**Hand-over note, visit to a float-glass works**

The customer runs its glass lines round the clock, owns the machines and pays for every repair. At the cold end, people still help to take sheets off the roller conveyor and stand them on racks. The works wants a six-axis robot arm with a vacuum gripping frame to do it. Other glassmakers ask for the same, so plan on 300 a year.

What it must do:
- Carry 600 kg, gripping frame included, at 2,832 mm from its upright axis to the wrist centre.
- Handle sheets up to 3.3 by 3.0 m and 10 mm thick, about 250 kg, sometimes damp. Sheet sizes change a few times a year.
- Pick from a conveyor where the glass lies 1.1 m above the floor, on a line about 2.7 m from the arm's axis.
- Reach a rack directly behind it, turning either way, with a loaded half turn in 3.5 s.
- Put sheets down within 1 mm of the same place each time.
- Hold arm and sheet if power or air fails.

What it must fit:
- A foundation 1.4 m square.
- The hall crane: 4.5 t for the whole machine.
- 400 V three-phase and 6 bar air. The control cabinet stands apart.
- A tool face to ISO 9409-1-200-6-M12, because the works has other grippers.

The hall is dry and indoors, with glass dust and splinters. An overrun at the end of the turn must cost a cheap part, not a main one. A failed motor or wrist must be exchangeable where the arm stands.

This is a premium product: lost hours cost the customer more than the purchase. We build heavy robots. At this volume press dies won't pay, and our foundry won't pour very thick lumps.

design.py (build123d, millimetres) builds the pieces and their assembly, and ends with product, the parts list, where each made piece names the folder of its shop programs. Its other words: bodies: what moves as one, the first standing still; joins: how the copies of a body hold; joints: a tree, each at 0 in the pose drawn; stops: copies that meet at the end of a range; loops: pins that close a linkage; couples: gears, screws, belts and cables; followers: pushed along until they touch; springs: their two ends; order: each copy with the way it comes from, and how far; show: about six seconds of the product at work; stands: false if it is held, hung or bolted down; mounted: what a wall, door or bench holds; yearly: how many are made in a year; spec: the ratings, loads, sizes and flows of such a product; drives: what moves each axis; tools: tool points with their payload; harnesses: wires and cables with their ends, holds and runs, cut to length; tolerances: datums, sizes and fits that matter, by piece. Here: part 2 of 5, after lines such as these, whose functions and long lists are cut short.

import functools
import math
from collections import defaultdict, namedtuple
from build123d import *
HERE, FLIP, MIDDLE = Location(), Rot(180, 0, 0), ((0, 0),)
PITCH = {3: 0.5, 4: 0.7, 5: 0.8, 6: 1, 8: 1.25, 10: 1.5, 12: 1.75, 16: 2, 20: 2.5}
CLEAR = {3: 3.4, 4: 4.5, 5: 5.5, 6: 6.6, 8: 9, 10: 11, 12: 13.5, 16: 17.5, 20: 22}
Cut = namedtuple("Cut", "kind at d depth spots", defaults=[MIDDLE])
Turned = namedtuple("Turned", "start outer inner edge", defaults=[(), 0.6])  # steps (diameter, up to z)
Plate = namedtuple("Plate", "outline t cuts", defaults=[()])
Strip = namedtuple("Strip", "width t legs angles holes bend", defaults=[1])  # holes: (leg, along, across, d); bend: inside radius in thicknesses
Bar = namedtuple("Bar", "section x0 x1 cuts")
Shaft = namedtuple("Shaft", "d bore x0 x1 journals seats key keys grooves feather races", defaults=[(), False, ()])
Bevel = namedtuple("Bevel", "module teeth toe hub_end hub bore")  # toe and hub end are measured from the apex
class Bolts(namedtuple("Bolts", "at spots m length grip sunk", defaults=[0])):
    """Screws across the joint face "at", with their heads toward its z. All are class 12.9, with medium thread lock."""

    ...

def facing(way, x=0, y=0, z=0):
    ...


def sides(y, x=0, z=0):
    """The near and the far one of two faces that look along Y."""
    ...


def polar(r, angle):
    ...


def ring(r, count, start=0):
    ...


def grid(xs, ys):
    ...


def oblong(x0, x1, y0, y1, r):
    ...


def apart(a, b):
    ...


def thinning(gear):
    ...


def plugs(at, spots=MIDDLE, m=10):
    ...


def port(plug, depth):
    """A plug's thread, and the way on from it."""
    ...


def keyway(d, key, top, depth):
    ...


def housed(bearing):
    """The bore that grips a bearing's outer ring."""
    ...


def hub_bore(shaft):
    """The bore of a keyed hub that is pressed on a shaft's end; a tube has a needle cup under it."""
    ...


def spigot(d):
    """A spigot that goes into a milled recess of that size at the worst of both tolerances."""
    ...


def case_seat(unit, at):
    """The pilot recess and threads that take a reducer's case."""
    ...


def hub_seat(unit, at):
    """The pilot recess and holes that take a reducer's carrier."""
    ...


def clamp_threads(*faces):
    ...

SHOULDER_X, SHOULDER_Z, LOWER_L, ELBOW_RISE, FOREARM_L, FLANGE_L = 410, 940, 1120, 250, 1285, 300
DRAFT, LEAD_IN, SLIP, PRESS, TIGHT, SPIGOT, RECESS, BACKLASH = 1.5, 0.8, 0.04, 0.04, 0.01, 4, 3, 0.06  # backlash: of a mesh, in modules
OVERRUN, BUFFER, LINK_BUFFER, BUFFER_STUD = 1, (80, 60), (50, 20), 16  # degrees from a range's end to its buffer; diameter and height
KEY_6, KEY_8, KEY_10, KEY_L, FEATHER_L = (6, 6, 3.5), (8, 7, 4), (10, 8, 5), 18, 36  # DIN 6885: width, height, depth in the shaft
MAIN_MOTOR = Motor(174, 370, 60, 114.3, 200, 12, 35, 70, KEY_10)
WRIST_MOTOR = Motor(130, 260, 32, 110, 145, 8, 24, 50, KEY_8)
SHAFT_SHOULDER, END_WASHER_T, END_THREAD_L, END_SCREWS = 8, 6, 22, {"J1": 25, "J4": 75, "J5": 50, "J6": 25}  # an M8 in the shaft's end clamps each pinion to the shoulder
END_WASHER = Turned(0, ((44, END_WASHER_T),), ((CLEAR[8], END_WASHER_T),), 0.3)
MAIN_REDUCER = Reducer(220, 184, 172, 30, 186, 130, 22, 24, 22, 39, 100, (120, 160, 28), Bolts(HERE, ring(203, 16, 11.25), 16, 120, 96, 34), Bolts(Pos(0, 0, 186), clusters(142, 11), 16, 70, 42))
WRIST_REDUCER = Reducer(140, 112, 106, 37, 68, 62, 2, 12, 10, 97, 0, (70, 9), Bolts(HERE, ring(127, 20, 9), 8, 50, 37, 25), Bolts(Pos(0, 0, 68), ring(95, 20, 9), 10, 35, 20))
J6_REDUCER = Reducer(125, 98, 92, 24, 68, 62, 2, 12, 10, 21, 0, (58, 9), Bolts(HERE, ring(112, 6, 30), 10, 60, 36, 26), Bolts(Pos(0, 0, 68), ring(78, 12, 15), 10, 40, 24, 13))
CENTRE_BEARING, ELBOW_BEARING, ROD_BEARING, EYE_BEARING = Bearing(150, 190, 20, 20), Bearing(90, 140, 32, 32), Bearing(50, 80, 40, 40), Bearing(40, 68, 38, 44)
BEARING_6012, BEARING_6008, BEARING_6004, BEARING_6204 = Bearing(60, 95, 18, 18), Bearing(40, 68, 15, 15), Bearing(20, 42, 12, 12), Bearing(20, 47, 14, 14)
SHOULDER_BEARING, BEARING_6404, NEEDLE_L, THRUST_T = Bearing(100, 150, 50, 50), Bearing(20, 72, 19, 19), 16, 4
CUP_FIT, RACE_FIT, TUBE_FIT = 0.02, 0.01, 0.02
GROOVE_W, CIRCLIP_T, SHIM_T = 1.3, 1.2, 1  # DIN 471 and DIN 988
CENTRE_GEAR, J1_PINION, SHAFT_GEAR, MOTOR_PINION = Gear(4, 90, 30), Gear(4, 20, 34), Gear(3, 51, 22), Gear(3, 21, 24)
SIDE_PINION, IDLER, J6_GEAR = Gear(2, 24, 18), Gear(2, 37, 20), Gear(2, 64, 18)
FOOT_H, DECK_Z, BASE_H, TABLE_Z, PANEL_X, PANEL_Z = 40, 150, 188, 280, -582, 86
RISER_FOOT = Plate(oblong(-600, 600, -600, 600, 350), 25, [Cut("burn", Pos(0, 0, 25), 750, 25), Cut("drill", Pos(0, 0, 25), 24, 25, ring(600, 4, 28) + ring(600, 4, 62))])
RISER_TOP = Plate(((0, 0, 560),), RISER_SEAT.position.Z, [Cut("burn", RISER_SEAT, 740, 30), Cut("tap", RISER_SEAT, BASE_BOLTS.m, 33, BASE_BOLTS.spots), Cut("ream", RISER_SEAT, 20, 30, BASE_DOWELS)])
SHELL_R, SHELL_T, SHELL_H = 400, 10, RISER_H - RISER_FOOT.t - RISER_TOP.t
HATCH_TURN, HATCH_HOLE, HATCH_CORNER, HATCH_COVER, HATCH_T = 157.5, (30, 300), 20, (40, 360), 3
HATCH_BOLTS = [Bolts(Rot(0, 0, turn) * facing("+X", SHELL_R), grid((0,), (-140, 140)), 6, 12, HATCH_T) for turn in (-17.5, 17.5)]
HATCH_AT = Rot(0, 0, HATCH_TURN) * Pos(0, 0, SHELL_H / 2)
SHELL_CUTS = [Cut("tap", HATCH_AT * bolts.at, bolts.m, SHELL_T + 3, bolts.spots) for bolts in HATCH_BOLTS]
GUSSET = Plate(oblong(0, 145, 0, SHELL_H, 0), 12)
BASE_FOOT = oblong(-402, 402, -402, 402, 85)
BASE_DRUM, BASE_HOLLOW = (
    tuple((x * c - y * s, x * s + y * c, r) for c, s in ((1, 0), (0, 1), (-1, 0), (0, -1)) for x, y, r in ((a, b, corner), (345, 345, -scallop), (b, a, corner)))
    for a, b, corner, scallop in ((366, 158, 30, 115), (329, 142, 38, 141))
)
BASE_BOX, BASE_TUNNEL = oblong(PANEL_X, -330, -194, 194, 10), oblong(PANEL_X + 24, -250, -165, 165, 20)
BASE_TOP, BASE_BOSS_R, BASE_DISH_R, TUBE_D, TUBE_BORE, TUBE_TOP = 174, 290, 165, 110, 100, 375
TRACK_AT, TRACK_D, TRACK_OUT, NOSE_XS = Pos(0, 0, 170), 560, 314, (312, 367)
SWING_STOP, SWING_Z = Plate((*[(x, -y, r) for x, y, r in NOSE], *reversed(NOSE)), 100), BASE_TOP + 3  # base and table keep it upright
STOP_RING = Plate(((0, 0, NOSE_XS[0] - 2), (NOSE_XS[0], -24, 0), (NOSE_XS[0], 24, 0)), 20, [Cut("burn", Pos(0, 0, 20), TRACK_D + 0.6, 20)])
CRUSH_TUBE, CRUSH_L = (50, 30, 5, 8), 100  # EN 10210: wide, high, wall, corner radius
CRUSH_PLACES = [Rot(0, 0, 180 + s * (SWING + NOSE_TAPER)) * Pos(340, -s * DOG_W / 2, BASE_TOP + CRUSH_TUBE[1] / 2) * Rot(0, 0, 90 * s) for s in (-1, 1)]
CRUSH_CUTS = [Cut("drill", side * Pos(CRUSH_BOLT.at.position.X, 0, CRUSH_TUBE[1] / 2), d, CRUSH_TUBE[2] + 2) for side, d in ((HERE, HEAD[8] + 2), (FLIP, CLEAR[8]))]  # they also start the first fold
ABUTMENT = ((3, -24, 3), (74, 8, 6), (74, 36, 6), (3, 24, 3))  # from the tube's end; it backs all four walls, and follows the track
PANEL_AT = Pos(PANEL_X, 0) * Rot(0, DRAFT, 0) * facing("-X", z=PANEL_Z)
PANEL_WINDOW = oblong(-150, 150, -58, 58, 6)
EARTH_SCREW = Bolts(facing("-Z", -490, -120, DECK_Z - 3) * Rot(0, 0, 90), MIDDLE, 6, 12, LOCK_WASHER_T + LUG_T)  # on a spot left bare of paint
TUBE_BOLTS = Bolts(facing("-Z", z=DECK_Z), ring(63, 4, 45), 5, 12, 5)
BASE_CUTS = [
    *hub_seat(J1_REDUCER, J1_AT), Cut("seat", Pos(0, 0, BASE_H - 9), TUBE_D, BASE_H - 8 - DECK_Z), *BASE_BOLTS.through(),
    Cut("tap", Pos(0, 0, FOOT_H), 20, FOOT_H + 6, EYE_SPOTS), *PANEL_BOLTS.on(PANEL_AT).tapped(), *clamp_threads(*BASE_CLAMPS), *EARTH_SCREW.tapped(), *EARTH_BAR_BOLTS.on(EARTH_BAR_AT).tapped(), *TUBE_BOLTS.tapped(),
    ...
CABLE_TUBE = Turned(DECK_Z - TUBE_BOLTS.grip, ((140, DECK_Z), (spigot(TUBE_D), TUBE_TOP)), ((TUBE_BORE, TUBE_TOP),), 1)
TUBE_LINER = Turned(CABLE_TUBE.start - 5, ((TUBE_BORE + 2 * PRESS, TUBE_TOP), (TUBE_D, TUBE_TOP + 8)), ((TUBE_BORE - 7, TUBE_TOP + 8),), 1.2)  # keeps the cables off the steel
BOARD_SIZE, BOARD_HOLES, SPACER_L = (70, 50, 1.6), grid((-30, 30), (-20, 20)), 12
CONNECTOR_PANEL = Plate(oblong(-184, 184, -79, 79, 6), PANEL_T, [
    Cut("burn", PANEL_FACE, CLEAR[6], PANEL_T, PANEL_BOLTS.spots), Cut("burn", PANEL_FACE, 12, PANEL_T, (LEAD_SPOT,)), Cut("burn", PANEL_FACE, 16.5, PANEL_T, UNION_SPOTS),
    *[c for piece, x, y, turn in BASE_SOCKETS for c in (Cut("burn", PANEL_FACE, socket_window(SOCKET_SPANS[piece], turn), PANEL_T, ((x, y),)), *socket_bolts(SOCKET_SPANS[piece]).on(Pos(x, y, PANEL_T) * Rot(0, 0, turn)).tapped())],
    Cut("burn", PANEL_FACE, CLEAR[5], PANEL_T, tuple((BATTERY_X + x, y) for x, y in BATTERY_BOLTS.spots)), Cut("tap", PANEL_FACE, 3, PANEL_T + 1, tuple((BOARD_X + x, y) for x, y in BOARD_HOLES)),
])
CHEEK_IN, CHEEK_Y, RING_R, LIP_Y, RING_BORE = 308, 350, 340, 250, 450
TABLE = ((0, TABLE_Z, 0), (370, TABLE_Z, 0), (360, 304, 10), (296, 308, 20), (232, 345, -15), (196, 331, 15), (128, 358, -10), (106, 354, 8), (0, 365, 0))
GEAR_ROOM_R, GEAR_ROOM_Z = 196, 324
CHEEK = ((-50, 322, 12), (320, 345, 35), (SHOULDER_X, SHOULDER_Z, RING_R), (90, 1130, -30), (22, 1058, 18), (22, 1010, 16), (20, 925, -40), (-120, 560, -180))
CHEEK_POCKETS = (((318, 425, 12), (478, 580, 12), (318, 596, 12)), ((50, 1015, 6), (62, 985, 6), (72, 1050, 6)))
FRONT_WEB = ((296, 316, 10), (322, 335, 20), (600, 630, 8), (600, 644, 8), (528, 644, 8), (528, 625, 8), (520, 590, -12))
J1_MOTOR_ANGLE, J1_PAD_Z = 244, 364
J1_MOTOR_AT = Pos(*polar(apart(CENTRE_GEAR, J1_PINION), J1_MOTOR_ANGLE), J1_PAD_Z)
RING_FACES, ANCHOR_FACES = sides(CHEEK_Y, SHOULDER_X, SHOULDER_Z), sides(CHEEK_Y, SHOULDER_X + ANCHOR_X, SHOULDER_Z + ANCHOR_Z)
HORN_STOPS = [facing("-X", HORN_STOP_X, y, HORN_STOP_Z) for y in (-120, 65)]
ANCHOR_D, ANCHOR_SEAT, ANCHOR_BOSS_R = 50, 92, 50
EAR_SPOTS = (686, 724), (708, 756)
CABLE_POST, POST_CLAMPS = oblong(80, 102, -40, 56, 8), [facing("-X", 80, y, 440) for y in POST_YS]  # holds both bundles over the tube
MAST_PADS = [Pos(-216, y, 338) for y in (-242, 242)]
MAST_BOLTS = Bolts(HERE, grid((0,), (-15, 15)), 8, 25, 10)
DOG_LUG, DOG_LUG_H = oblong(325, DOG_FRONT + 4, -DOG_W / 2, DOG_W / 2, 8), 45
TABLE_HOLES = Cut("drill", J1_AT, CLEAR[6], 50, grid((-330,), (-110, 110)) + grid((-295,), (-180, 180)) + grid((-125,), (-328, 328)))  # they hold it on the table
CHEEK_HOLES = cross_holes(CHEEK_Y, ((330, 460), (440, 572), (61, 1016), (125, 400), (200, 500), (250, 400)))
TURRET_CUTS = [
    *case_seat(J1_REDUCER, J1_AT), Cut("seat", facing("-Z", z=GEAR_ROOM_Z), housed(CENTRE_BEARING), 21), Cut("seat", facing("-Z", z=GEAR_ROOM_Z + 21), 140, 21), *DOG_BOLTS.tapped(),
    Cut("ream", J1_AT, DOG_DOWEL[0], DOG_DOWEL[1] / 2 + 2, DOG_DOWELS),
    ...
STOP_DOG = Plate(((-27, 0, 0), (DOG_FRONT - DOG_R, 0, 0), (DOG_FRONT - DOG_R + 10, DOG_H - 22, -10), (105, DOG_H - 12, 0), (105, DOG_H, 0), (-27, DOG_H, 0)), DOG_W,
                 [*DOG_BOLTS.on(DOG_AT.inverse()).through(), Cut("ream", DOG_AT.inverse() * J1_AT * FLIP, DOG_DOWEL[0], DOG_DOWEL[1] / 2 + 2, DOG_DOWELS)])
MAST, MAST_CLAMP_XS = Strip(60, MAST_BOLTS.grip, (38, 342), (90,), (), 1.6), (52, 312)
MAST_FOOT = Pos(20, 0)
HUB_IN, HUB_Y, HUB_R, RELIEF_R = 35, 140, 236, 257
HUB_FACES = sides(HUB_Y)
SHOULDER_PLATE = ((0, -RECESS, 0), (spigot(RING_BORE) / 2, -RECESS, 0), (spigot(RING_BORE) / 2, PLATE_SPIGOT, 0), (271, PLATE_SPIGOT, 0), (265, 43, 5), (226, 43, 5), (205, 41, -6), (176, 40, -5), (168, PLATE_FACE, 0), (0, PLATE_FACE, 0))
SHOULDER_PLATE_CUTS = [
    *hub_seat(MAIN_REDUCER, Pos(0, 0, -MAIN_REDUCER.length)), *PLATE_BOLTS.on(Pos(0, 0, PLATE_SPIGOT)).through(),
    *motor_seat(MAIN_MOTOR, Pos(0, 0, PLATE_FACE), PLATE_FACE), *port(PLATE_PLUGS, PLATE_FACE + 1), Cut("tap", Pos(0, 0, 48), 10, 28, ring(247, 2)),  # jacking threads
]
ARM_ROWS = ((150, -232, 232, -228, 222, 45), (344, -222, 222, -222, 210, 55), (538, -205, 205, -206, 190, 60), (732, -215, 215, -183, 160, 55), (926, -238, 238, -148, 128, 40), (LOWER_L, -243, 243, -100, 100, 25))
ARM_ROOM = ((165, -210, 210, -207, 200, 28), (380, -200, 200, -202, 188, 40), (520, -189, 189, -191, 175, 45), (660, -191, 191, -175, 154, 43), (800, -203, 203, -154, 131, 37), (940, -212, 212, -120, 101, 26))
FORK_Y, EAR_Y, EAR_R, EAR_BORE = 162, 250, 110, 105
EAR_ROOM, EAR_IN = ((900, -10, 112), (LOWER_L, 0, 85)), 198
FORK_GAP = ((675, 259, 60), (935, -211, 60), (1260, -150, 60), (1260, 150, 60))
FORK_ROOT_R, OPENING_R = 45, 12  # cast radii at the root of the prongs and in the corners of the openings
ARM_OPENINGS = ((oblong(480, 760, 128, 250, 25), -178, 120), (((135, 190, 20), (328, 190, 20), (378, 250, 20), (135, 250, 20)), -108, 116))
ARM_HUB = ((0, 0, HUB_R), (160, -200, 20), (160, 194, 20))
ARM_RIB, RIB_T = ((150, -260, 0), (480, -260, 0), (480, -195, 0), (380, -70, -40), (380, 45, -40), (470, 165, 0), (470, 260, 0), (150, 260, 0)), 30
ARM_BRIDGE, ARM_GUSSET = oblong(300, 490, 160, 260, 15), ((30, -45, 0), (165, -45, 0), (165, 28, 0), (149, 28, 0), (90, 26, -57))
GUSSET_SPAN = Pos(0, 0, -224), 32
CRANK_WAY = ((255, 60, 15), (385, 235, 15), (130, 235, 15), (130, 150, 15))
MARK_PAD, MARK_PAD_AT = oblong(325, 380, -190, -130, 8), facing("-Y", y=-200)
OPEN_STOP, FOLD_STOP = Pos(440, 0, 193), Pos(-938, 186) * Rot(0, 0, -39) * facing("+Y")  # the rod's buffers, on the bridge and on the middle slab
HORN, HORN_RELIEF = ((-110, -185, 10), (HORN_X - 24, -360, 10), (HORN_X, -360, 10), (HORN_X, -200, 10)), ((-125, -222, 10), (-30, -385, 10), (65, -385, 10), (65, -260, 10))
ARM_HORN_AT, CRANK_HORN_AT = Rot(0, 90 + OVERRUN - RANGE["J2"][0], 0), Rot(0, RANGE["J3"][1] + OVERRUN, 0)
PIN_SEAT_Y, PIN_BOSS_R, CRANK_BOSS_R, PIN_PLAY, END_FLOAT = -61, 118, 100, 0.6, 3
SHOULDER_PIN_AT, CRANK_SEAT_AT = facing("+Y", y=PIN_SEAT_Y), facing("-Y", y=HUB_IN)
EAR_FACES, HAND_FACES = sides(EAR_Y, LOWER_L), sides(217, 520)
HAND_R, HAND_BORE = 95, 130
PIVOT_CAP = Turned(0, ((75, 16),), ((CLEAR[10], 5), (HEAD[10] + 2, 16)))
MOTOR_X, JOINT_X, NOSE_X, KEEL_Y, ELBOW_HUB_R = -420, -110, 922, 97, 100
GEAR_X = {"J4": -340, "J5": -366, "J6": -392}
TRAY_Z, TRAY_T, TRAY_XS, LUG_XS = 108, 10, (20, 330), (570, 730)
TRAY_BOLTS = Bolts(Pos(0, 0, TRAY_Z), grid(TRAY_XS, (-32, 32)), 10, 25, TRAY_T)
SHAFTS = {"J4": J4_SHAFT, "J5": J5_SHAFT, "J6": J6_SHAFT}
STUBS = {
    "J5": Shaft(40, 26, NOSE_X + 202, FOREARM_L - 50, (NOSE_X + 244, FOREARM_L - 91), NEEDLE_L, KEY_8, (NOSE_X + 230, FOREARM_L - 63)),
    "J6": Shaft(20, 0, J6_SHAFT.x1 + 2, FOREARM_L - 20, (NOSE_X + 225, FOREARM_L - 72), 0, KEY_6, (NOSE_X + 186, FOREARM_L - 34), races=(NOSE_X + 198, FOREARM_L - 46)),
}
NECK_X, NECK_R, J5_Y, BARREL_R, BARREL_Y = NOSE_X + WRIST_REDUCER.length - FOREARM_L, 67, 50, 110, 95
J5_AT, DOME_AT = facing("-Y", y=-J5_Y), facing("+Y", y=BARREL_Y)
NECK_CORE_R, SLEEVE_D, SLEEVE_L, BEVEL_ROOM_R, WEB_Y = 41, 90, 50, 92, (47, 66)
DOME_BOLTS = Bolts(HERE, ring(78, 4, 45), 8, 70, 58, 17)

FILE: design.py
WRIST_CUTS = [
    hub_seat(WRIST_REDUCER, facing("+X", NOSE_X - FOREARM_L))[0], Cut("drill", facing("-X", NECK_X), CLEAR[10], 21, WRIST_REDUCER.hub_bolts.spots), Cut("seat", facing("-X", NECK_X), SLEEVE_D, SLEEVE_L),
    case_seat(WRIST_REDUCER, J5_AT)[0], Cut("tap", J5_AT, 8, 22, WRIST_REDUCER.case_bolts.spots),  # two threads open into the neck, and their thread lock seals them
    Cut("seat", facing("+Y", y=WEB_Y[1]), housed(BEARING_6404), 20), *DOME_BOLTS.on(DOME_AT).tapped(),
]
BEARING_SLEEVE = Turned(NECK_X, ((SLEEVE_D + PRESS, NECK_X + SLEEVE_L), (78, -76)), ((60, -91), (housed(BEARING_6008), -76)))
WRIST_DOME = Turned(0, ((200, 35), (184, 75)), ((130, 62),), 4)
DOME_PLUG = plugs(Pos(0, 0, 75))  # grease inlet
DOME_CUTS = DOME_BOLTS.through() + [Cut("tap", DOME_PLUG.at, DOME_PLUG.m, 17)]
BEARING_SPACER = Turned(WEB_Y[1] - BARREL_Y, ((71, 42), (spigot(130), 62)), ((60, 62),))  # from the dome to the outer ring of the cross shaft's bearing
BIG_BEVEL, SMALL_BEVEL = Bevel(3, 30, 32, 76, 60, hub_bore(STUBS["J5"])), Bevel(2.5, 22, 19, 46, 34, hub_bore(STUBS["J6"]))
DRUM_R, DRUM_IN, DRUM_Y, DRUM_ROOM_R, DRUM_X = 150, J5_Y + WRIST_REDUCER.length - RECESS, 204, 122, 156
SIDE_Y = apart(SIDE_PINION, IDLER) + apart(IDLER, J6_GEAR)
DRUM = ((0, 0, DRUM_R + 2), (DRUM_X + 20, -100, 10), (DRUM_X + 20, 100, 10))
SIDE_BOSS, SIDE_BEARING_XS = oblong(52, 135, -28, 28, 8), (60, DRUM_X - BEARING_6004.width)
SIDE_SPACERS = {"Bevel spacer": (SMALL_BEVEL.hub_end, SIDE_BEARING_XS[0]), "Side spacer": (SIDE_BEARING_XS[0] + BEARING_6004.width, SIDE_BEARING_XS[1])}
DRUM_BOLTS = WRIST_REDUCER.hub_bolts._replace(spots=WRIST_REDUCER.hub_bolts.spots[1:-1], length=25, grip=10, sunk=4)  # none under the boss
COVER_AT, COVER_BOLTS = facing("-Y", y=-DRUM_Y), Bolts(HERE, ring(137, 12, 15), 8, 20, 5, 7)
COVER_CROWN = 17  # a raised field inside the ring of screws
COVER_PLUG = plugs(Pos(0, 0, COVER_CROWN), m=8)
COVER_CUTS = COVER_BOLTS.through() + port(COVER_PLUG, COVER_CROWN + 4)
WRIST_COVER = Turned(-3, ((2 * DRUM_ROOM_R - 4, 0), (2 * DRUM_R - 2, 12), (236, COVER_CROWN)), (), 1.2)
CASE_T, LID_T, CASE_FLOOR = 34, 8, 12
CASE_DOWELS, CASE_DOWEL_L = grid((-160,), (-75, 75)), 60  # through lid and case, which are reamed together, into the drum; they set both centre distances
CASE_BOLTS = Bolts(facing("+X", DRUM_X), grid((-140, -180), (-88, -62, 62, 88)), 12, 60, CASE_T + LID_T)
DRUM_DISH_R, DRUM_HOLES = 72, Cut("drill", facing("+Y", y=-DRUM_IN), CLEAR[6], 18, ring(50, 4, 45))  # they hold it on the table
SIDE_HOLE = Cut("drill", facing("+X", DRUM_X + 8, -SIDE_Y), 36, 116)
DRUM_CUTS = [
    DRUM_HOLES, SIDE_HOLE, *hub_seat(WRIST_REDUCER._replace(hub_bolts=DRUM_BOLTS), J5_AT), Cut("seat", facing("+Y", y=-DRUM_IN - RECESS), housed(BEARING_6004), 14), *COVER_BOLTS.on(COVER_AT).tapped(),
    Cut("seat", facing("+X", DRUM_X, -SIDE_Y), housed(BEARING_6004), DRUM_X - SIDE_BEARING_XS[0]), *CASE_BOLTS.tapped(), Cut("ream", CASE_BOLTS.at, 12, CASE_DOWEL_L - CASE_T - LID_T + 2, CASE_DOWELS),
]
CASE_AT, J6_AT, IDLER_X = facing("+X", DRUM_X), facing("+X", DRUM_X + CASE_T + LID_T), -apart(IDLER, J6_GEAR)
CASE_OUTLINE = ((0, 0, J6_REDUCER.r), (-180, 88, 22), (-180, -88, 22))
CASE_CUTS = [
    *[Cut("bore", Pos(x, 0, CASE_T), gear.module * (gear.teeth + 2) + 8, CASE_T - CASE_FLOOR) for x, gear in ((0, J6_GEAR), (IDLER_X, IDLER), (-SIDE_Y, SIDE_PINION))],
    Cut("bore", Pos(-SIDE_Y, 0, CASE_FLOOR), 36, CASE_FLOOR + 0.5), Cut("seat", Pos(IDLER_X, 0, CASE_FLOOR), BEARING_6204.d, CASE_FLOOR + 0.5), Cut("seat", Pos(0, 0, CASE_T), 12, CASE_T + 0.5, CASE_DOWELS),
    Cut("drill", Pos(0, 0, CASE_T), CLEAR[12], CASE_T + 1, CASE_BOLTS.spots), Cut("tap", Pos(0, 0, CASE_T), 10, CASE_T + 4, J6_REDUCER.case_bolts.spots),
]
# A screw from outside draws the idler pin's head, the bearing and a spacer down on the floor; a shoulder and a circlip keep the idler on the bearing
IDLER_Z, IDLER_LIP, BORE_GROOVE = CASE_FLOOR + 1, 2, (49.5, 1.85)  # DIN 472: diameter, width
IDLER_SEAT = IDLER_Z + IDLER_LIP, IDLER_Z + IDLER_LIP + BEARING_6204.width
IDLER_PIN, IDLER_BOLT = Turned(1, ((BEARING_6204.d + TIGHT, IDLER_SEAT[1]), (26, CASE_T - 1)), (), 1.2), Bolts(FLIP, MIDDLE, 8, 20, 5)
IDLER_SPACER = Turned(CASE_FLOOR, ((28, IDLER_SEAT[0]),), ((20.2, IDLER_SEAT[0]),), 0.3)
IDLER_WASHER = Turned(0, ((26, IDLER_BOLT.grip),), ((CLEAR[8], IDLER_BOLT.grip),), 0.3)
LID_PLUG = Bolts(Pos(-SIDE_Y, 0, LID_T), MIDDLE, 8, LID_T, 0)  # grease inlet
CASE_LID = Plate(CASE_OUTLINE, LID_T, [*LID_PLUG.tapped(), Cut("seat", Pos(0, 0, LID_T), 2 * (J6_REDUCER.ring + SPIGOT), LID_T + 1), Cut("ream", Pos(0, 0, LID_T), 12, LID_T + 1, CASE_DOWELS),
                                       Cut("drill", Pos(0, 0, LID_T), CLEAR[12], LID_T + 1, CASE_BOLTS.spots), Cut("burn", Pos(0, 0, LID_T), CLEAR[10], LID_T, J6_REDUCER.case_bolts.spots)])
SHORT_HUB = 35
CROSS_SHAFT = Shaft(20, 0, -WEB_Y[1] - 4, SIDE_Y + SHORT_HUB + 3, (-18, 110), 0, KEY_6, (-34, SIDE_Y + 25), (-WEB_Y[1] - GROOVE_W, SIDE_Y + SHORT_HUB))
SIDE_SHAFT = Turned(20, ((20 + TIGHT, DRUM_X), (25, DRUM_X + 14), (SIDE_PINION.module * (SIDE_PINION.teeth + 2), DRUM_X + 32)))
FLANGE_T = FLANGE_L - DRUM_X - CASE_T - LID_T - J6_REDUCER.length
# ISO 9409-1-200-6-M12. Its middle is closed, and keeps the J6 reducer's grease in
TOOL_FLANGE, TOOL_PILOT = Turned(-FLANGE_T - RECESS, ((204, -26), (250, 0)), ((2 * J6_REDUCER.hub, -FLANGE_T),)), Cut("seat", HERE, 125, 8)
TOOL_BOLTS, TOOL_DOWELS = Bolts(FLIP, ring(100, 6), 12, 35, 15), ring(100, 2, 90)
FLANGE_CUTS = [*J6_REDUCER.hub_bolts._replace(at=Pos(0, 0, -FLANGE_T)).through(), Cut("tap", HERE, 12, 23, TOOL_BOLTS.spots), Cut("ream", HERE, 12, 16, TOOL_DOWELS), TOOL_PILOT]

# ---------------------------------------------------------------- vacuum frame; the origin is the flange, the glass lies toward -z
ADAPTER_T, DECK_T, BEAM, RAIL = 15, 10, (160, 80), 50
DECK_X, DECK_Y, BEAM_X, CROSS_Y, STRINGER_X, END_BAR_X = 540, 1130, 460, 200, 577, 1380
RAIL_X0, RAIL_X1, MID_Y, INNER_Y, OUTER_Y = -1565, 1435, 180, 890, 1525
BEAM_Z = -ADAPTER_T - DECK_T - BEAM[1] / 2
RAIL_TOP = BEAM_Z - BEAM[1] / 2
SLOT = ((4.1, 0), (4.1, 4), (10, 4), (10, 6.5), (4, 12.5))  # half of an 8 mm T-slot: across, depth
CUP_XS, MID_CUP_XS, CUP_OUT = (-1485, -775, -260, 260, 775, 1270), (-775, 775), 70
CUP_SPOTS = grid(CUP_XS, (-OUTER_Y, -INNER_Y, INNER_Y, OUTER_Y)) + grid(MID_CUP_XS, (-MID_Y, MID_Y))
HOLDER_H, HOLDER_W, STEM_D, CUP_SPRING, CUP_D, CUP_H, CUP_TRAVEL = 40, 60, 16, (36, 2.5, 75), 150, 58, 30  # spring: outside, wire, fitted length
CUP_COILS, CUP_FREE = 7, 85  # 15 N as fitted, 59 N at the end of the stroke
BUSH_SEAT_D = 20
STEM_BUSH = Turned(CUP_TRAVEL - HOLDER_H - CUP_SPRING[2], ((28, -HOLDER_H), (BUSH_SEAT_D + 2 * PRESS, -0.5)), ((STEM_D + 0.1, -0.5),), 0.4)  # guides the stem and ends its stroke
GLASS_Z = RAIL_TOP - (RAIL + HOLDER_H) / 2 - CUP_SPRING[2] - CUP_H + CUP_TRAVEL  # with the cups pushed right in
SENSOR_GAP = 28
SENSOR_H = RAIL_TOP - RAIL - GLASS_Z - SENSOR_GAP
HOLDER_SECTION = ((0, -20), (0, -4), (2.5, -4), (2.5, 4), (0, 4), (0, 20), (-64, 20), (-70, 14), (-70, -14), (-64, -20))
HOLDER_BOLT = Bolts(facing("-Y", 19), MIDDLE, 8, 80, 70)
HOLDER_CUTS = [Cut("ream", Pos(0, RAIL / 2 - CUP_OUT, HOLDER_H / 2), BUSH_SEAT_D, HOLDER_H + 1), Cut("drill", facing("-Y", 19, -70), CLEAR[8], 74)]
# Twelve screws go up through steel straps, cross beams and deck into the adapter; two dowels locate the frame, and angles join its beams
STRAP, STRAP_XS, STRAP_YS = (310, 25, 15), range(-135, 136, 54), (60 - CROSS_Y, CROSS_Y - 60)
DECK_DOWELS, ANGLE = grid((-170, 170), (0,)), (80, 6)  # angle: leg and wall
ANGLE_BOLTS = [Bolts(face, grid((55,), (-20, 20)), 8, 16, ANGLE[1]) for face in (facing("+Y"), facing("+X"))]
STRAP_HOLES = Cut("drill", Pos(0, 0, STRAP[2] / 2), CLEAR[8], STRAP[2] + 1, grid(STRAP_XS, (0,)))
ADAPTER_BOLTS = Bolts(facing("-Z", z=-ADAPTER_T), grid(STRAP_XS, STRAP_YS), 8, 120, DECK_T + BEAM[1] + STRAP[2])
DECK_EARTH = EARTH_SCREW._replace(at=Pos(90, -420) * Rot(0, 0, -140))
DECK_BOLTS = Bolts(Pos(0, 0, -ADAPTER_T - DECK_T), grid((60 - BEAM_X, BEAM_X - 60), (-1090, -700, -260, 260, 700, 1090)), 8, 20, DECK_T)
CROSS_BOLTS = DECK_BOLTS._replace(spots=grid((-350, 350), (-CROSS_Y - 60, 60 - CROSS_Y, CROSS_Y - 60, CROSS_Y + 60)))
HANGER_XS = (-BEAM_X - 60, -BEAM_X + 60, BEAM_X - 60, BEAM_X + 60)
RAIL_YS = (-OUTER_Y, -INNER_Y, -MID_Y, MID_Y, INNER_Y, OUTER_Y)
ARM_YS, SENSOR_X = (-OUTER_Y, -INNER_Y, INNER_Y, OUTER_Y), -END_BAR_X
BAY = (OUTER_Y - INNER_Y) / 2
# One of the flange's dowels stands in a slot, so that the adapter fits any flange; the holes for the deck's dowels are reamed through both together
ADAPTER_SLOT = Cut("slot", Pos(*TOOL_DOWELS[1], ADAPTER_T) * Rot(0, 0, 90), (14, 12, 6), ADAPTER_T + 0.5)
ADAPTER = Plate(((0, 0, 208),), ADAPTER_T, [Cut("burn", Pos(0, 0, ADAPTER_T), 60, ADAPTER_T), ADAPTER_SLOT, *[
    Cut(kind, Pos(0, 0, ADAPTER_T), d, ADAPTER_T + 3, spots) for kind, d, spots in (("drill", CLEAR[12], TOOL_BOLTS.spots), ("tap", 8, ADAPTER_BOLTS.spots), ("ream", 12, TOOL_DOWELS[:1] + DECK_DOWELS))]])
Trunking = namedtuple("Trunking", "w h wall lid", defaults=[False])  # the height includes the lid
DECK_DUCT, RAIL_DUCT, DUCT_LIP, LID_BARB = Trunking(90, 85, 2), Trunking(50, 70, 2), 1, 0.5  # the lid's barbs snap under the walls' lips


def rail_bar(x0, x1, holes):
    return Bar((RAIL, RAIL), x0, x1, [Cut("drill", Pos(0, 0, RAIL / 2), CLEAR[8], RAIL + 1, grid(holes, (0,)))] if holes else [])


def duct_bar(section, length, *ports):
    """An open channel with a screw hole in its floor near each end; ports in its sides are (side, d, xs)."""
    floor = Cut("drill", facing("-Z", z=-section.h / 2), CLEAR[8], 4, grid((40 - length / 2, length / 2 - 40), (0,)))
    return Bar(section, -length / 2, length / 2, [floor] + [Cut("drill", sides(section.w / 2)[side], d, 4, grid(xs, (0,))) for side, d, xs in ports])


def lid_bar(duct):
    return Bar(duct.section._replace(lid=True), duct.x0, duct.x1, [])


MAIN_BEAM, CROSS_BEAM = Bar(BEAM, -DECK_Y, DECK_Y, []), Bar(BEAM, BEAM[0] / 2 - BEAM_X, BEAM_X - BEAM[0] / 2, [STRAP_HOLES._replace(at=Pos(0, 60, BEAM[1] / 2), depth=BEAM[1] + 1)])
INNER_RAIL, OUTER_RAIL = rail_bar(RAIL_X0, RAIL_X1, HANGER_XS), rail_bar(RAIL_X0, RAIL_X1, ())
STRINGER, END_BAR = rail_bar(-OUTER_Y - RAIL / 2, OUTER_Y + RAIL / 2, RAIL_YS), rail_bar(-BAY - RAIL / 2, BAY + RAIL / 2, (-BAY, BAY))
DUCT_X, DUCT_Y, RAIL_DUCT_X, STUB_DUCT_X = BEAM_X + 20, 805, 975, -880
EJECTORS, EJECTOR_PITCH, EJECTOR_Y = len(CUP_SPOTS) // 2, 58, 1010
EJECTOR_XS = [(k - (EJECTORS - 1) / 2) * EJECTOR_PITCH for k in range(EJECTORS)]
VALVE_X = -5 * EJECTOR_PITCH
AIR_LINES = ("Zone A", "Zone B", "Zone C", "Blow-off")
ZONE_XS = [s * (VALVE_X + (k - 1) * EJECTOR_PITCH) for s in (1, -1) for k in range(len(AIR_LINES))]
SHORT_DUCT_Y, PORT_D, GROMMET_L, SPUR_D = 615, 25, 30, 39
TUBE_PORT_D, OUTLET_D, CORNER_D, BUSH_WALL = 14, 20, 40, 1.5  # holes that hoses pass, each lined by a snap bush
PORT_Y = {OUTER_Y: DUCT_Y, INNER_Y: 2 * SHORT_DUCT_Y - DUCT_Y, MID_Y: 25}  # where each rail's conduit leaves the deck
LONG_PORTS, SHORT_PORTS = [s * y for y in PORT_Y.values() for s in (-1, 1)], (SHORT_DUCT_Y - DUCT_Y, DUCT_Y - SHORT_DUCT_Y)
LONG_DUCT = duct_bar(DECK_DUCT, 1840, (1, PORT_D, LONG_PORTS), (0, CORNER_D, LONG_PORTS[:3]))
SHORT_DUCT = duct_bar(DECK_DUCT, 470, (1, PORT_D, SHORT_PORTS), (0, CORNER_D, SHORT_PORTS))
CROSS_DUCT = duct_bar(DECK_DUCT, 2 * DUCT_X - DECK_DUCT[0] - 2, (1, TUBE_PORT_D, EJECTOR_XS), *[(side, OUTLET_D, ZONE_XS) for side in (0, 1)])
ARM_DUCT, STUB_DUCT = (duct_bar(RAIL_DUCT, length, (1, PORT_D, (0,)), *[(side, OUTLET_D, (40 - length / 2, length / 2 - 40)) for side in (0, 1)]) for length in (730, 280))
DUCTS = {"Long duct": LONG_DUCT, "Cross duct": CROSS_DUCT, "Short duct": SHORT_DUCT, "Rail duct": ARM_DUCT, "Stub duct": STUB_DUCT}
ARM_DUCT_SPOTS, STUB_DUCT_SPOTS = grid((-RAIL_DUCT_X, RAIL_DUCT_X), ARM_YS), grid((STUB_DUCT_X,), (-MID_Y, MID_Y))
# Units on the deck: their two screws' distance from the middle, and (x, y, turn) of each copy
DECK_UNITS = {
    "Ejector bank": (290, ((0, -EJECTOR_Y, 0), (0, EJECTOR_Y, 180))), "Valve terminal": (170, ((VALVE_X, -520, 90), (VALVE_X, 520, 270))),
    "Fieldbus module": (110, ((-30, -600, 90), (-140, -430, 90))), "Air regulator": (75, ((220, -480, 90), (290, 620, 270))),
    "Long duct": (LONG_DUCT.x1 - 40, ((-DUCT_X, 0, 90),)), "Cross duct": (CROSS_DUCT.x1 - 40, ((0, -DUCT_Y, 180), (0, DUCT_Y, 0))), "Short duct": (SHORT_DUCT.x1 - 40, ((DUCT_X, -SHORT_DUCT_Y, 270), (DUCT_X, SHORT_DUCT_Y, 270))),
}


def unit_holes(half, copies):
    return tuple((x + u, y + v) for x, y, turn in copies for u, v in ring(half, 2, turn))


STAY_SPOT, STAY_D, STAY_LEGS, STAY_BENDS, STAY_R = (208, -100), 20, (70, 335, 45), (48, 72), 40
DECK = Plate(oblong(-DECK_X, DECK_X, -DECK_Y, DECK_Y, 10), DECK_T, [
    Cut("burn", Pos(0, 0, DECK_T), 230, DECK_T), Cut("burn", Pos(0, 0, DECK_T), 21, DECK_T, (STAY_SPOT,)), Cut("drill", Pos(0, 0, DECK_T), CLEAR[8], DECK_T + 1, ADAPTER_BOLTS.spots + DECK_BOLTS.spots + CROSS_BOLTS.spots),
    Cut("tap", Pos(0, 0, DECK_T), 8, DECK_T + 3, tuple(spot for unit in DECK_UNITS.values() for spot in unit_holes(*unit))),
    Cut("ream", Pos(0, 0, DECK_T), 12, DECK_T + 1, DECK_DOWELS), *DECK_EARTH.on(Pos(0, 0, DECK_T)).tapped(),
])
STAY_AT, STAY_STEM = Pos(*STAY_SPOT, -ADAPTER_T - 32), 70
TANK_D, TANK_L, TANK_SPOTS = 60, 440, grid((-STRINGER_X, STRINGER_X), (-535, 535))

# ---------------------------------------------------------------- dress pack on the forearm
CONDUIT_D, RETRACTOR_X, RETRACTOR_Y, RETRACTOR_Z, RETRACTOR_SIZE = 64, (-295, 295), -30, 290, (130, 120)
TRAY_CLAMP, RETURN_AT = Pos(-5, 110, TRAY_T), facing("-X", -270, -300, 250)
RETRACTOR_AXIS, CARRIAGE_D, CARRIAGE_L, CARRIAGE_TRAVEL = facing("+X", 0, RETRACTOR_Y, RETRACTOR_Z), 108, 50, 200
CARRIAGE_X, SPRING_SEAT_X = RETRACTOR_X[0] + 10, RETRACTOR_X[1] - 16
BAND_Z, BAND_CLAMP = 640, Pos(195, 150) * Rot(-130, 0, 0)  # on the far balancer
TRAY = Plate(oblong(-30, 400, -90, 150, 12), TRAY_T, [*TRAY_BOLTS._replace(at=HERE).through(), Cut("tap", Pos(0, 0, TRAY_T), 8, 14, grid((60, 230), (-65, 110))), *clamp_threads(TRAY_CLAMP)])
POST = Strip(220, 4, (45, RETRACTOR_Z - RETRACTOR_SIZE[1] / 2 - TRAY_Z - TRAY_T - 16 - 8, 45), (90, -90), ((0, 18, -87.5, 9), (0, 18, 87.5, 9), (2, 27, 35, 9), (2, 27, 70, 9)))


# ---------------------------------------------------------------- sketches and features
def belt(outline, inset=0):
    """For each circle of an outline: where the belt meets it, the middle of its arc, where it leaves, and the radius."""
    circles = [(x, y, r - inset) for x, y, r in outline]
    normals = [math.degrees(math.atan2(v - y, u - x) - math.acos((r - s) / math.hypot(u - x, v - y))) for (x, y, r), (u, v, s) in zip(circles, circles[1:] + circles[:1])]
    arcs = []
    for k, (x, y, r) in enumerate(circles):
        before, after = normals[k - 1], normals[k]
        sweep_angle = (after - before) % 360 if r > 0 else -((before - after) % 360)
        arcs.append((*[(x + polar(r, a)[0], y + polar(r, a)[1]) for a in (before, before + sweep_angle / 2, after)], r))
    return arcs


def sketch(outline, inset=0):
    if len(outline) == 1:
        x, y, r = outline[0]
        return Face(Wire.make_circle(r - inset, Plane((x, y, 0))))
    arcs, edges = belt(outline, inset), []
    for (start, middle, end, r), following in zip(arcs, arcs[1:] + arcs[:1]):
        if r:
            edges.append(Edge.make_three_point_arc(start, middle, end))
        edges.append(Edge.make_line(end, following[0]))
    return Face(Wire(edges))


def sharp(points):
    return tuple((x, y, 0) for x, y in points)


def pad(outline, at, height, draft=0, edge=0, inset=0, mode=Mode.ADD):
    """Extrudes an outline from the face "at", with draft and a rounded top edge."""
    with BuildPart(mode=Mode.PRIVATE) as block:
        extrude(sketch(outline, inset), height, dir=(0, 0, 1), taper=draft)
        if edge:
            fillet(block.edges().group_by(Axis.Z)[-1], edge)
    add(at * block.part, mode=mode)


def pocket(outline, at, depth, edge=0):
    """Sinks a drafted pocket with a rounded floor into the face "at"."""
    pad(mirrored(outline), at * FLIP, depth, 2 * DRAFT, edge, mode=Mode.SUBTRACT)


def mirrored(outline):
    return tuple((x, -y, r) for x, y, r in reversed(outline))


def both_ways(outline, y0, y1, parting=0, draft=DRAFT, edge=0):
    """An outline in (x, z), drafted from the parting to y0 and to y1."""
    pad(outline, facing("-Y", y=parting), parting - y0, draft, edge)
    pad(mirrored(outline), facing("+Y", y=parting), y1 - parting, draft, edge)


def spin(outline, at=HERE, mode=Mode.ADD):
    """Revolves an outline in (radius, height) about the z of "at"."""
    add(at * Solid.revolve(Plane.XZ * sketch(outline), 360, Axis.Z), mode=mode)


def drum(d, z0, z1, at=HERE, spots=MIDDLE, mode=Mode.ADD):
    add([at * Pos(x, y, z0) * Solid.make_cylinder(d / 2, z1 - z0) for x, y in spots], mode=mode)


def brick(x0, x1, y0, y1, z0, z1, at=HERE, spots=MIDDLE, mode=Mode.ADD):
    add([at * Pos(x + x0, y + y0, z0) * Solid.make_box(x1 - x0, y1 - y0, z1 - z0) for x, y in spots], mode=mode)


def circle(r):
    return ((0, 0, r),)


def flow(rows, parting):
    """Lofts a limb along X through rounded sections whose top and bottom fall away from the parting."""
    sections, slope = [], math.tan(math.radians(DRAFT))
    for x, y0, y1, z0, z1, r in rows:
        near, far = r + slope * (parting - y0 - r), r + slope * (y1 - r - parting)
        corners = ((y0 + r, z0 + near, r), (parting, z0, 0), (y1 - r, z0 + far, r), (y1 - r, z1 - far, r), (parting, z1, 0), (y0 + r, z1 - near, r))
        sections.append(facing("+X", x) * sketch(corners))
    loft(sections)


def machine(cuts):
    """Takes holes, threads, seats, slots and keyways out of the piece."""
    tools = []
    for kind, at, d, depth, spots in cuts:
        if kind == "keyway":
            tool = Pos(0, -d[0] / 2, -depth) * Solid.make_box(d[1], d[0], depth)
        elif isinstance(d, tuple):
            length, width, r = d
            tool = Solid.extrude(sketch(((r - length / 2, 0, r), (length / 2 - r, 0, r)) if width == 2 * r else oblong(-length / 2, length / 2, -width / 2, width / 2, r)), (0, 0, -depth))
        else:
            r = d / 2
            wall = [(r + LEAD_IN, 0), (r, -LEAD_IN)] if kind == "seat" else [(r, 0)]
            floor = [(r - PITCH[d] / 2, -depth), (r - PITCH[d] / 2, -depth - 2 * PITCH[d]), (0, -depth - 2 * PITCH[d])] if kind == "tap" else [(0, -depth)]
            tool = Solid.revolve(Plane.XZ * sketch(sharp([(0, 0), *wall, (r, -depth), *floor])), 360, Axis.Z)
        tools += [at * Pos(x, y) * tool for x, y in spots]
    if tools:
        add(tools, mode=Mode.SUBTRACT)


def contour(piece, inside=False):
    """The (radius, z) points of a turned piece's outside or bore, with its proud corners chamfered."""
    steps, way, z, points = piece.inner if inside else piece.outer, 1 if inside else -1, piece.start, []
    for k, (d, end) in enumerate(steps):
        first = k == 0 or way * (steps[k - 1][0] - d) > 2 * piece.edge
        last = end == piece.outer[-1][1] if k == len(steps) - 1 else way * (steps[k + 1][0] - d) > 2 * piece.edge
        points += [(d / 2 + way * piece.edge, z), (d / 2, z + piece.edge)] if first else [(d / 2, z)]
        points += [(d / 2, end - piece.edge), (d / 2 + way * piece.edge, end)] if last else [(d / 2, end)]
        z = end
    return points


def lathe(piece):
    for points, mode in ((contour(piece), Mode.ADD), (contour(piece, True), Mode.SUBTRACT)):
        if points:
            spin(sharp([(0, points[0][1]), *points, (0, points[-1][1])]), mode=mode)


def plate(piece):
    pad(piece.outline, HERE, piece.t)
    machine(piece.cuts)


def bend_centre(strip, angle):
    return strip.t * (1 + strip.bend if angle > 0 else -strip.bend)


def legs(strip):
    """Where each flat of a bent strip starts, on its underside."""
    places = [HERE]
    for length, angle in zip(strip.legs, strip.angles):
        centre = bend_centre(strip, angle)
        places.append(places[-1] * Pos(length, 0, centre) * Rot(0, -angle, 0) * Pos(0, 0, -centre))
    return places


def fold(strip):
    places, half = legs(strip), strip.width / 2
    for place, length in zip(places, strip.legs):
        brick(0, length, -half, half, 0, strip.t, place)
    for place, length, angle in zip(places, strip.legs, strip.angles):
        hinge = Axis((length, 0, bend_centre(strip, angle)), (0, -angle, 0))
        add(place * Solid.revolve(facing("+X", length) * sketch(oblong(-half, half, 0, strip.t, 0)), abs(angle), hinge))
    machine([Cut("burn", places[leg] * Pos(along, across, strip.t), d, strip.t) for leg, along, across, d in strip.holes])


def tooth_gap(gear):
    """The gap between two 20 degree involute teeth, of which the first points along +x."""
    pitch = gear.module * gear.teeth / 2
    base, root, tip = pitch * math.cos(math.radians(20)), pitch - 1.25 * gear.module, pitch + 1.25 * gear.module
    involute = lambda r: math.tan(math.acos(min(base / r, 1))) - math.acos(min(base / r, 1))
    half = lambda r: math.degrees((math.pi * gear.module / 2 - thinning(gear)) / (2 * pitch) + involute(pitch) - involute(r))
    low, flare = max(base, root + 0.3 * gear.module), math.degrees(0.15 * gear.module / root)
    radii = [root] + [low + (tip - low) * k / 5 for k in range(6)]
    flank = [(r, half(r) + flare * (r == root)) for r in radii]
    left, right = [Vector(polar(r, a)) for r, a in flank], [Vector(polar(r, 360 / gear.teeth - a)) for r, a in flank]
    lines = [Edge.make_line(a, b) for a, b in ((left[0], left[1]), (left[-1], right[-1]), (right[1], right[0]), (right[0], left[0]))]
    return Face(Wire([*lines, Edge.make_spline(left[1:]), Edge.make_spline(right[1:])]))


def cut_teeth(gear, z):
    cutter = Solid.extrude(Pos(0, 0, z) * tooth_gap(gear), (0, 0, gear.width))
    add([Rot(0, 0, 360 * k / gear.teeth) * cutter for k in range(gear.teeth)], mode=Mode.SUBTRACT)


def gear_blank(gear, bore, hub=0, length=0, mouth=()):
    """Teeth from z = 0; a hub, if any, goes on to the length. The bore may start with a step of another size."""
    return Turned(0, ((gear.module * (gear.teeth + 2), gear.width), *[(hub, length)] * bool(hub)), (*mouth, (bore, length or gear.width)), 0.5)


def profile(size):
    """Outline and voids of a slotted aluminium profile."""
    w, h = size
    outline, voids = [], []
    for turn, along, out in ((0, w, h), (90, h, w), (180, w, h), (270, h, w)):
        slots = [0] if along == RAIL else range(20 - along // 2, along // 2, 40)
        side = [(2 - along / 2, 0), *[p for s in slots for p in [(s - u, v) for u, v in SLOT] + [(s + u, v) for u, v in reversed(SLOT)]], (along / 2 - 2, 0)]
        cells = [(12.5, 22.5, 2.5, 12.5)] if along == RAIL else [(s + 13, s + 27, 3, 13) for s in slots[:-1]]
        c, s = (round(v) for v in polar(1, turn))
        place = lambda points: [(u * c - (v - out / 2) * s, u * s + (v - out / 2) * c) for u, v in points]
        outline += place(side)
        voids += [place([(a, p), (b, p), (b, q), (a, q)]) for a, b, p, q in cells]
    cores = [(-9, 9, 9)] if w == RAIL else [(-64, -23, 24), (-20, 20, 24), (23, 64, 24)]
    return outline, voids + [[(a, -q), (b, -q), (b, q), (a, q)] for a, b, q in cores]


def trunking(section):
    """Outline of a trunking's channel, or of its lid."""
    w, h, wall, lid = section
    side, top, lip = w / 2, h / 2 - wall, w / 2 - wall - DUCT_LIP
    if lid:
        half = [(lip - 1.6, top), (lip - 1.6, top - 8), (lip - 0.6, top - 8), (lip + LID_BARB, top - 3.1 - LID_BARB), (lip - 0.1, top - 3), (lip - 0.1, top), (side, top), (side, h / 2)]
    else:
        half = [(side, -h / 2), (side, top), (lip, top), (lip, top - 3), (side - wall, top - 3 - DUCT_LIP), (side - wall, wall - h / 2)]
    return half + [(-u, v) for u, v in reversed(half)]


def bar_section(bar):
    """Outline and voids."""
    return (trunking(bar.section), []) if isinstance(bar.section, Trunking) else profile(bar.section)


def saw(bar):
    outline, voids = bar_section(bar)
    extrude(facing("+X", bar.x0) * Face(Wire.make_polygon(outline), [Wire.make_polygon(void) for void in voids]), bar.x1 - bar.x0, dir=(1, 0, 0))
    machine(bar.cuts)


def keyseats(shaft):
    return [Cut("slot", Pos(x, 0, shaft.d / 2), (length, shaft.key[0], shaft.key[0] / 2), shaft.key[2]) for x, length in zip(shaft.keys, (KEY_L, FEATHER_L if shaft.feather else KEY_L))]


def ground_steps(shaft):
    """Diameter, start and end of a shaft's hub seats and needle raceways."""
    (rear, front), (start, finish) = shaft.journals, shaft.races or shaft.journals
    steps = ((shaft.d + TIGHT, shaft.x0, start), (shaft.d - RACE_FIT, start, rear), (shaft.d - RACE_FIT, front, finish), (shaft.d + TIGHT, finish, shaft.x1))
    return [(d, x0, x1) for d, x0, x1 in steps if x1 > x0]


def drive_shaft(shaft):
    """Tube or bar, 1 mm over size between its ground ends."""
    along = facing("+X")
    for step in ground_steps(shaft):
        drum(*step, along)
    drum(shaft.d + 1, *shaft.journals, along)
    if shaft.bore:
        drum(shaft.bore - 1, shaft.x0, shaft.x1, along, mode=Mode.SUBTRACT)
        for x in (shaft.x0, shaft.x1 - shaft.seats):
            drum(shaft.bore - CUP_FIT, x, x + shaft.seats, along, mode=Mode.SUBTRACT)
    for x in shaft.grooves:
        spin(oblong((shaft.d - 1) / 2, shaft.d, x, x + GROOVE_W, 0), along, Mode.SUBTRACT)
    machine(keyseats(shaft))


# ---------------------------------------------------------------- riser and base
def make_riser_foot():
    with BuildPart() as part:
        plate(RISER_FOOT)
    return part.part


def make_riser_shell():
    spread, half = math.tan(math.radians(HATCH_HOLE[0] / 2)), HATCH_HOLE[1] / 2
    with BuildPart() as part:
        drum(2 * SHELL_R, 0, SHELL_H)
        drum(2 * (SHELL_R - SHELL_T), 0, SHELL_H, mode=Mode.SUBTRACT)
        loft([HATCH_AT * facing("+X", x) * sketch(oblong(-x * spread, x * spread, -half, half, HATCH_CORNER)) for x in (SHELL_R - 40, SHELL_R + 10)], ruled=True, mode=Mode.SUBTRACT)
        machine(SHELL_CUTS)
    return part.part


def make_riser_cover():
    angle, height = HATCH_COVER
    with BuildPart() as part:
        revolve(Plane.XZ * sketch(oblong(SHELL_R, SHELL_R + HATCH_T, -height / 2, height / 2, 0)), Axis.Z, angle)
        machine([c for bolts in HATCH_BOLTS for c in bolts.on(Rot(0, 0, angle / 2)).through()])
    return part.part


def make_riser_gusset():
    with BuildPart() as part:
        plate(GUSSET)
    return part.part


def make_riser_top():
    with BuildPart() as part:
        plate(RISER_TOP)
    return part.part

@functools.cache
def base_body():
    with BuildPart() as part:
        pad(BASE_FOOT, HERE, FOOT_H, DRAFT, 6)
        pad(BASE_DRUM, HERE, BASE_TOP, 3, 12)
        pad(BASE_BOX, HERE, BASE_TOP - 4, DRAFT, 4)
        pad(circle(BASE_BOSS_R), Pos(0, 0, DECK_Z), BASE_H - DECK_Z, DRAFT)
        pocket(circle(BASE_DISH_R), Pos(0, 0, BASE_H), 9, 4)
        for at, turn in zip(CRUSH_PLACES, (mirrored, tuple)):
            pad(turn(ABUTMENT), at * Pos(CRUSH_L, 0, -CRUSH_TUBE[1] / 2 - 1), CRUSH_TUBE[1] + 1, DRAFT)
    return part.part


@functools.cache
def base_room():
    with BuildPart() as part:
        for outline, height, edge in ((BASE_HOLLOW, DECK_Z, 15), (BASE_TUNNEL, DECK_Z - 3, 4)):
            pad(outline, HERE, height, 3, edge)
            pad(mirrored(outline), FLIP, 30, 3)
        pad(PANEL_WINDOW, PANEL_AT * Pos(0, 0, -40), 40)
    return part.part


def make_base():
    with BuildPart() as part:
        add(base_body())
        add(base_room(), mode=Mode.SUBTRACT)
        spin(oblong(TRACK_D / 2, TRACK_OUT, 0, STOP_RING.t, 0), TRACK_AT, Mode.SUBTRACT)
        machine(BASE_CUTS)
    return part.part


def make_cable_tube():
    with BuildPart() as part:
        lathe(CABLE_TUBE)
        machine(TUBE_BOLTS.through())
    return part.part


def make_tube_liner():
    with BuildPart() as part:
        lathe(TUBE_LINER)
    return part.part


def make_swing_stop():
    with BuildPart() as part:
        plate(SWING_STOP)
    return part.part


def make_stop_ring():
    with BuildPart() as part:
        plate(STOP_RING)
    return part.part


def make_crush_tube():
    w, h, wall, r = CRUSH_TUBE
    with BuildPart() as part:
        for inset, mode in ((0, Mode.ADD), (wall, Mode.SUBTRACT)):
            pad(oblong(-w / 2, w / 2, -h / 2, h / 2, r), facing("+X"), CRUSH_L, inset=inset, mode=mode)
        machine(CRUSH_CUTS)
    return part.part


def make_connector_panel():
    with BuildPart() as part:
        plate(CONNECTOR_PANEL)
    return part.part


def make_battery_board():
    w, h, t = BOARD_SIZE
    with BuildPart() as part:
        brick(-w / 2, w / 2, -h / 2, h / 2, 0, t)
        drum(3.2, 0, t, spots=BOARD_HOLES, mode=Mode.SUBTRACT)
    return part.part


# ---------------------------------------------------------------- turret
@functools.cache
def turret_body():
    half = MAIN_MOTOR.side / 2 + 2
    with BuildPart() as part:
        spin(TABLE)
        brick(-400, 400, 3 - CHEEK_Y, CHEEK_Y - 3, 0, 400, mode=Mode.INTERSECT)  # flats flush with the cheeks, so that it lies on them
        for inner, outer, ring_face, turn in zip(sides(CHEEK_IN), sides(CHEEK_Y - 3), RING_FACES, (tuple, mirrored)):
            pad(turn(CHEEK), inner, CHEEK_Y - 3 - CHEEK_IN, DRAFT, 8)
            pad(turn(tuple((x, z, 22) for x, z in ((640, 760), *EAR_SPOTS))), inner, CHEEK_Y - 3 - CHEEK_IN, DRAFT)
            for outline in CHEEK_POCKETS:
                pocket(turn(outline), outer, 20, 4)
            pad(circle(RING_R - 11), ring_face * Pos(0, 0, -10), 10, DRAFT)
            spin(((RING_R - 38, LIP_Y - CHEEK_Y, 0), (RING_R - 9, LIP_Y - CHEEK_Y + 6, 6), (RING_R - 2, -36, 0), (RING_R - 40, -36, 0)), ring_face)
        for face in ANCHOR_FACES:
            pad(circle(ANCHOR_BOSS_R), face * Pos(0, 0, -ANCHOR_SEAT), ANCHOR_SEAT, DRAFT)
        pad(FRONT_WEB, facing("-Y", y=CHEEK_IN + 5), 2 * CHEEK_IN + 10)
        for face in HORN_STOPS:
            drum(BUFFER[0] + 2, -50, 0, face)
        pad(CABLE_POST, Pos(0, 0, 345), 115)
        pad(DOG_LUG, Pos(0, 0, TABLE_Z), DOG_LUG_H, DRAFT, 5)
        pad(oblong(-half, half, -half, half, 14), J1_MOTOR_AT * Pos(0, 0, -56), 56, DRAFT)
        for face in MAST_PADS:
            pad(oblong(-22, 24, -32, 32, 10), face * Pos(0, 0, -30), 30, DRAFT)
    return part.part


@functools.cache
def turret_room():
    with BuildPart() as part:
        pad(circle(GEAR_ROOM_R), Pos(0, 0, TABLE_Z - 10), GEAR_ROOM_Z - TABLE_Z + 10, DRAFT, 4)
        drum(130, TABLE_Z, 380)
        drum(84, -90, 20, J1_MOTOR_AT)
        for face in RING_FACES:
            pad(circle(RING_BORE / 2 - 1.5), face * Pos(0, 0, -60), 100, DRAFT)
        for face in ANCHOR_FACES:
            drum(PIVOT_CAP.outer[0][0] + 6, -ANCHOR_SEAT - 12, -ANCHOR_SEAT, face)
    return part.part


def make_turret():
    with BuildPart() as part:
        add(turret_body())
        add(turret_room(), mode=Mode.SUBTRACT)
        machine([TABLE_HOLES, *CHEEK_HOLES, *TURRET_CUTS])
    return part.part


def make_stop_dog():
    with BuildPart() as part:
        plate(STOP_DOG)
    return part.part


MAST_FACES = [legs(MAST)[1] * Pos(x, 0, MAST.t) for x in MAST_CLAMP_XS]
MAST_CUTS = MAST_BOLTS.on(MAST_FOOT).through() + clamp_threads(*MAST_FACES)


def make_cable_mast():
    with BuildPart() as part:
        fold(MAST)
        machine(MAST_CUTS)
    return part.part


@functools.cache
def shoulder_plate_body():
    with BuildPart() as part:
        spin(SHOULDER_PLATE)
    return part.part


def make_shoulder_plate():
    with BuildPart() as part:
        add(shoulder_plate_body())
        machine(SHOULDER_PLATE_CUTS)
    return part.part


def keyed_gear(gear, blank, key, *holes):
    bore, length = blank.inner[-1]
    with BuildPart() as part:
        lathe(blank)
        cut_teeth(gear, 0)
        machine([keyway(bore, key, length, length), *holes] if key else holes)
    return part.part


PINION_REACH = {"J1": J1_PAD_Z - TABLE_Z - 6, **{axis: x + (SHAFT_GEAR.width + MOTOR_PINION.width) / 2 - MOTOR_X for axis, x in GEAR_X.items()}}  # from the motor's flange to the pinion's far face
IDLER_GROOVE = Cut("groove", Pos(0, 0, IDLER_LIP + BEARING_6204.width + BORE_GROOVE[1]), *BORE_GROOVE)
GEARS = {
    "centre_gear": (CENTRE_GEAR, gear_blank(CENTRE_GEAR, CENTRE_BEARING.d - 2 * TIGHT), KEY_10),
    "j1_pinion": (J1_PINION, gear_blank(J1_PINION, MAIN_MOTOR.shaft + SLIP, 60, PINION_REACH["J1"] - SHAFT_SHOULDER, [(46, PINION_REACH["J1"] - MAIN_MOTOR.reach - 0.5)]), KEY_10),
    "idler": (IDLER, gear_blank(IDLER, housed(BEARING_6204), mouth=[(41, IDLER_LIP)]), None),
    "j6_input_gear": (J6_GEAR, gear_blank(J6_GEAR, 20 - 2 * TIGHT), KEY_6),
    **{f"{axis.lower()}_gear": (SHAFT_GEAR, gear_blank(SHAFT_GEAR, hub_bore(shaft)), shaft.key) for axis, shaft in SHAFTS.items()},
    **{f"{axis.lower()}_pinion": (MOTOR_PINION, gear_blank(MOTOR_PINION, WRIST_MOTOR.shaft + SLIP, 44, PINION_REACH[axis] - SHAFT_SHOULDER), KEY_8) for axis in GEAR_X},
}


GREASE_HOLES = Cut("drill", Pos(0, 0, CENTRE_GEAR.width), CLEAR[6], CENTRE_GEAR.width + 1, ring(125, 6, 30))


def make_centre_gear():
    return keyed_gear(*GEARS["centre_gear"], GREASE_HOLES)


def make_end_washer():
    with BuildPart() as part:
        lathe(END_WASHER)
    return part.part


def make_j1_pinion():
    return keyed_gear(*GEARS["j1_pinion"])


# ---------------------------------------------------------------- lower arm, crank, rod
def shoulder_hub(face, outline):
    """The drum that a main reducer's case is bolted to."""
    pad(outline, face * Pos(0, 0, HUB_IN - HUB_Y), HUB_Y - HUB_IN, DRAFT)
    pocket(circle(MAIN_REDUCER.ring - 2), face, 9, 4)


def hub_room(face, reach, boss_at, boss_r, hole_r, hole_depth):
    """The hollow of a shoulder hub round its middle boss, the hole in that boss, and the clearance round its neighbour."""
    inner, floor = face * Pos(0, 0, HUB_IN - HUB_Y), HUB_Y - HUB_IN - 34
    top = (inner.inverse() * boss_at).position.Z
    spin(((0, -5, 0), (HUB_R - 42, -5, 0), (HUB_R - 65, floor - 20, 20), (boss_r + 22, floor - 20, 20), (boss_r, top, 0), (hole_r, top, 0), (hole_r - 6, top + hole_depth - 4, 4), (0, top + hole_depth, 0)), inner)
    pad(circle(RELIEF_R), inner * FLIP, reach, DRAFT)


@functools.cache
def lower_arm_body():
    with BuildPart() as part:
        flow(ARM_ROWS, -HUB_IN)
        pocket(circle(RELIEF_R), HUB_FACES[0] * Pos(0, 0, 110), 114)
        shoulder_hub(HUB_FACES[0], ARM_HUB)
        pad(HORN, ARM_HORN_AT * facing("-Y", y=-HUB_IN), HUB_Y - HUB_IN - 4, DRAFT)
        pad(MARK_PAD, MARK_PAD_AT, 50, 2 * DRAFT, 4)
        pad(ARM_GUSSET, *GUSSET_SPAN)
        both_ways(((LOWER_L, 0, EAR_R),), -EAR_Y, EAR_Y, -HUB_IN)
        for face in HAND_FACES:
            pad(circle(HAND_R), face * Pos(0, 0, -24), 24, DRAFT)
    return part.part


@functools.cache
def lower_arm_room():
    with BuildPart() as part:
        flow(ARM_ROOM, -HUB_IN)
        pad(ARM_RIB, facing("-Y", y=-HUB_IN), RIB_T, mode=Mode.SUBTRACT)
        pad(ARM_BRIDGE, facing("-Y", y=EAR_Y), 2 * EAR_Y, mode=Mode.SUBTRACT)
        spin(sharp(((0, HUB_IN + 5), (HUB_R + 12, HUB_IN + 5), (RELIEF_R + 20, 110), (RELIEF_R + 20, EAR_Y), (0, EAR_Y))), facing("-Y"), Mode.SUBTRACT)
        drum(2 * (RELIEF_R + 18), HUB_IN, EAR_Y, facing("+Y"), mode=Mode.SUBTRACT)
        both_ways(CRANK_WAY, *ARM_OPENINGS[1][1:], -HUB_IN)
        spin(((0, HUB_IN - HUB_Y, 0), (HUB_R - 12, HUB_IN - HUB_Y, 0), (HUB_R - 2, -46, -10), (RELIEF_R - 3, -8, 25), (RELIEF_R + 22, 100, 0), (0, 100, 0)), HUB_FACES[0], Mode.SUBTRACT)
        hub_room(HUB_FACES[0], 300, SHOULDER_PIN_AT, PIN_BOSS_R, SHOULDER_BEARING.d / 2 - 4, 40)
        pad(ARM_GUSSET, *GUSSET_SPAN, mode=Mode.SUBTRACT)
        both_ways(FORK_GAP, -FORK_Y, FORK_Y, -HUB_IN, edge=FORK_ROOT_R)
        both_ways(EAR_ROOM, -EAR_IN, EAR_IN, -HUB_IN)
        for opening in ARM_OPENINGS:
            both_ways(*opening, -HUB_IN, edge=OPENING_R)
        for hand, ear in zip(HAND_FACES, EAR_FACES):
            pad(circle(HAND_BORE / 2), hand * Pos(0, 0, -50), 85, DRAFT)
            pad(circle(EAR_BORE / 2 - 3), ear * Pos(0, 0, -95), 125, DRAFT)
        pad(HORN_RELIEF, ARM_HORN_AT * facing("-Y", y=-20), 84)
        drum(LINK_BUFFER[0] + 10, 0, 50, OPEN_STOP)
    return part.part
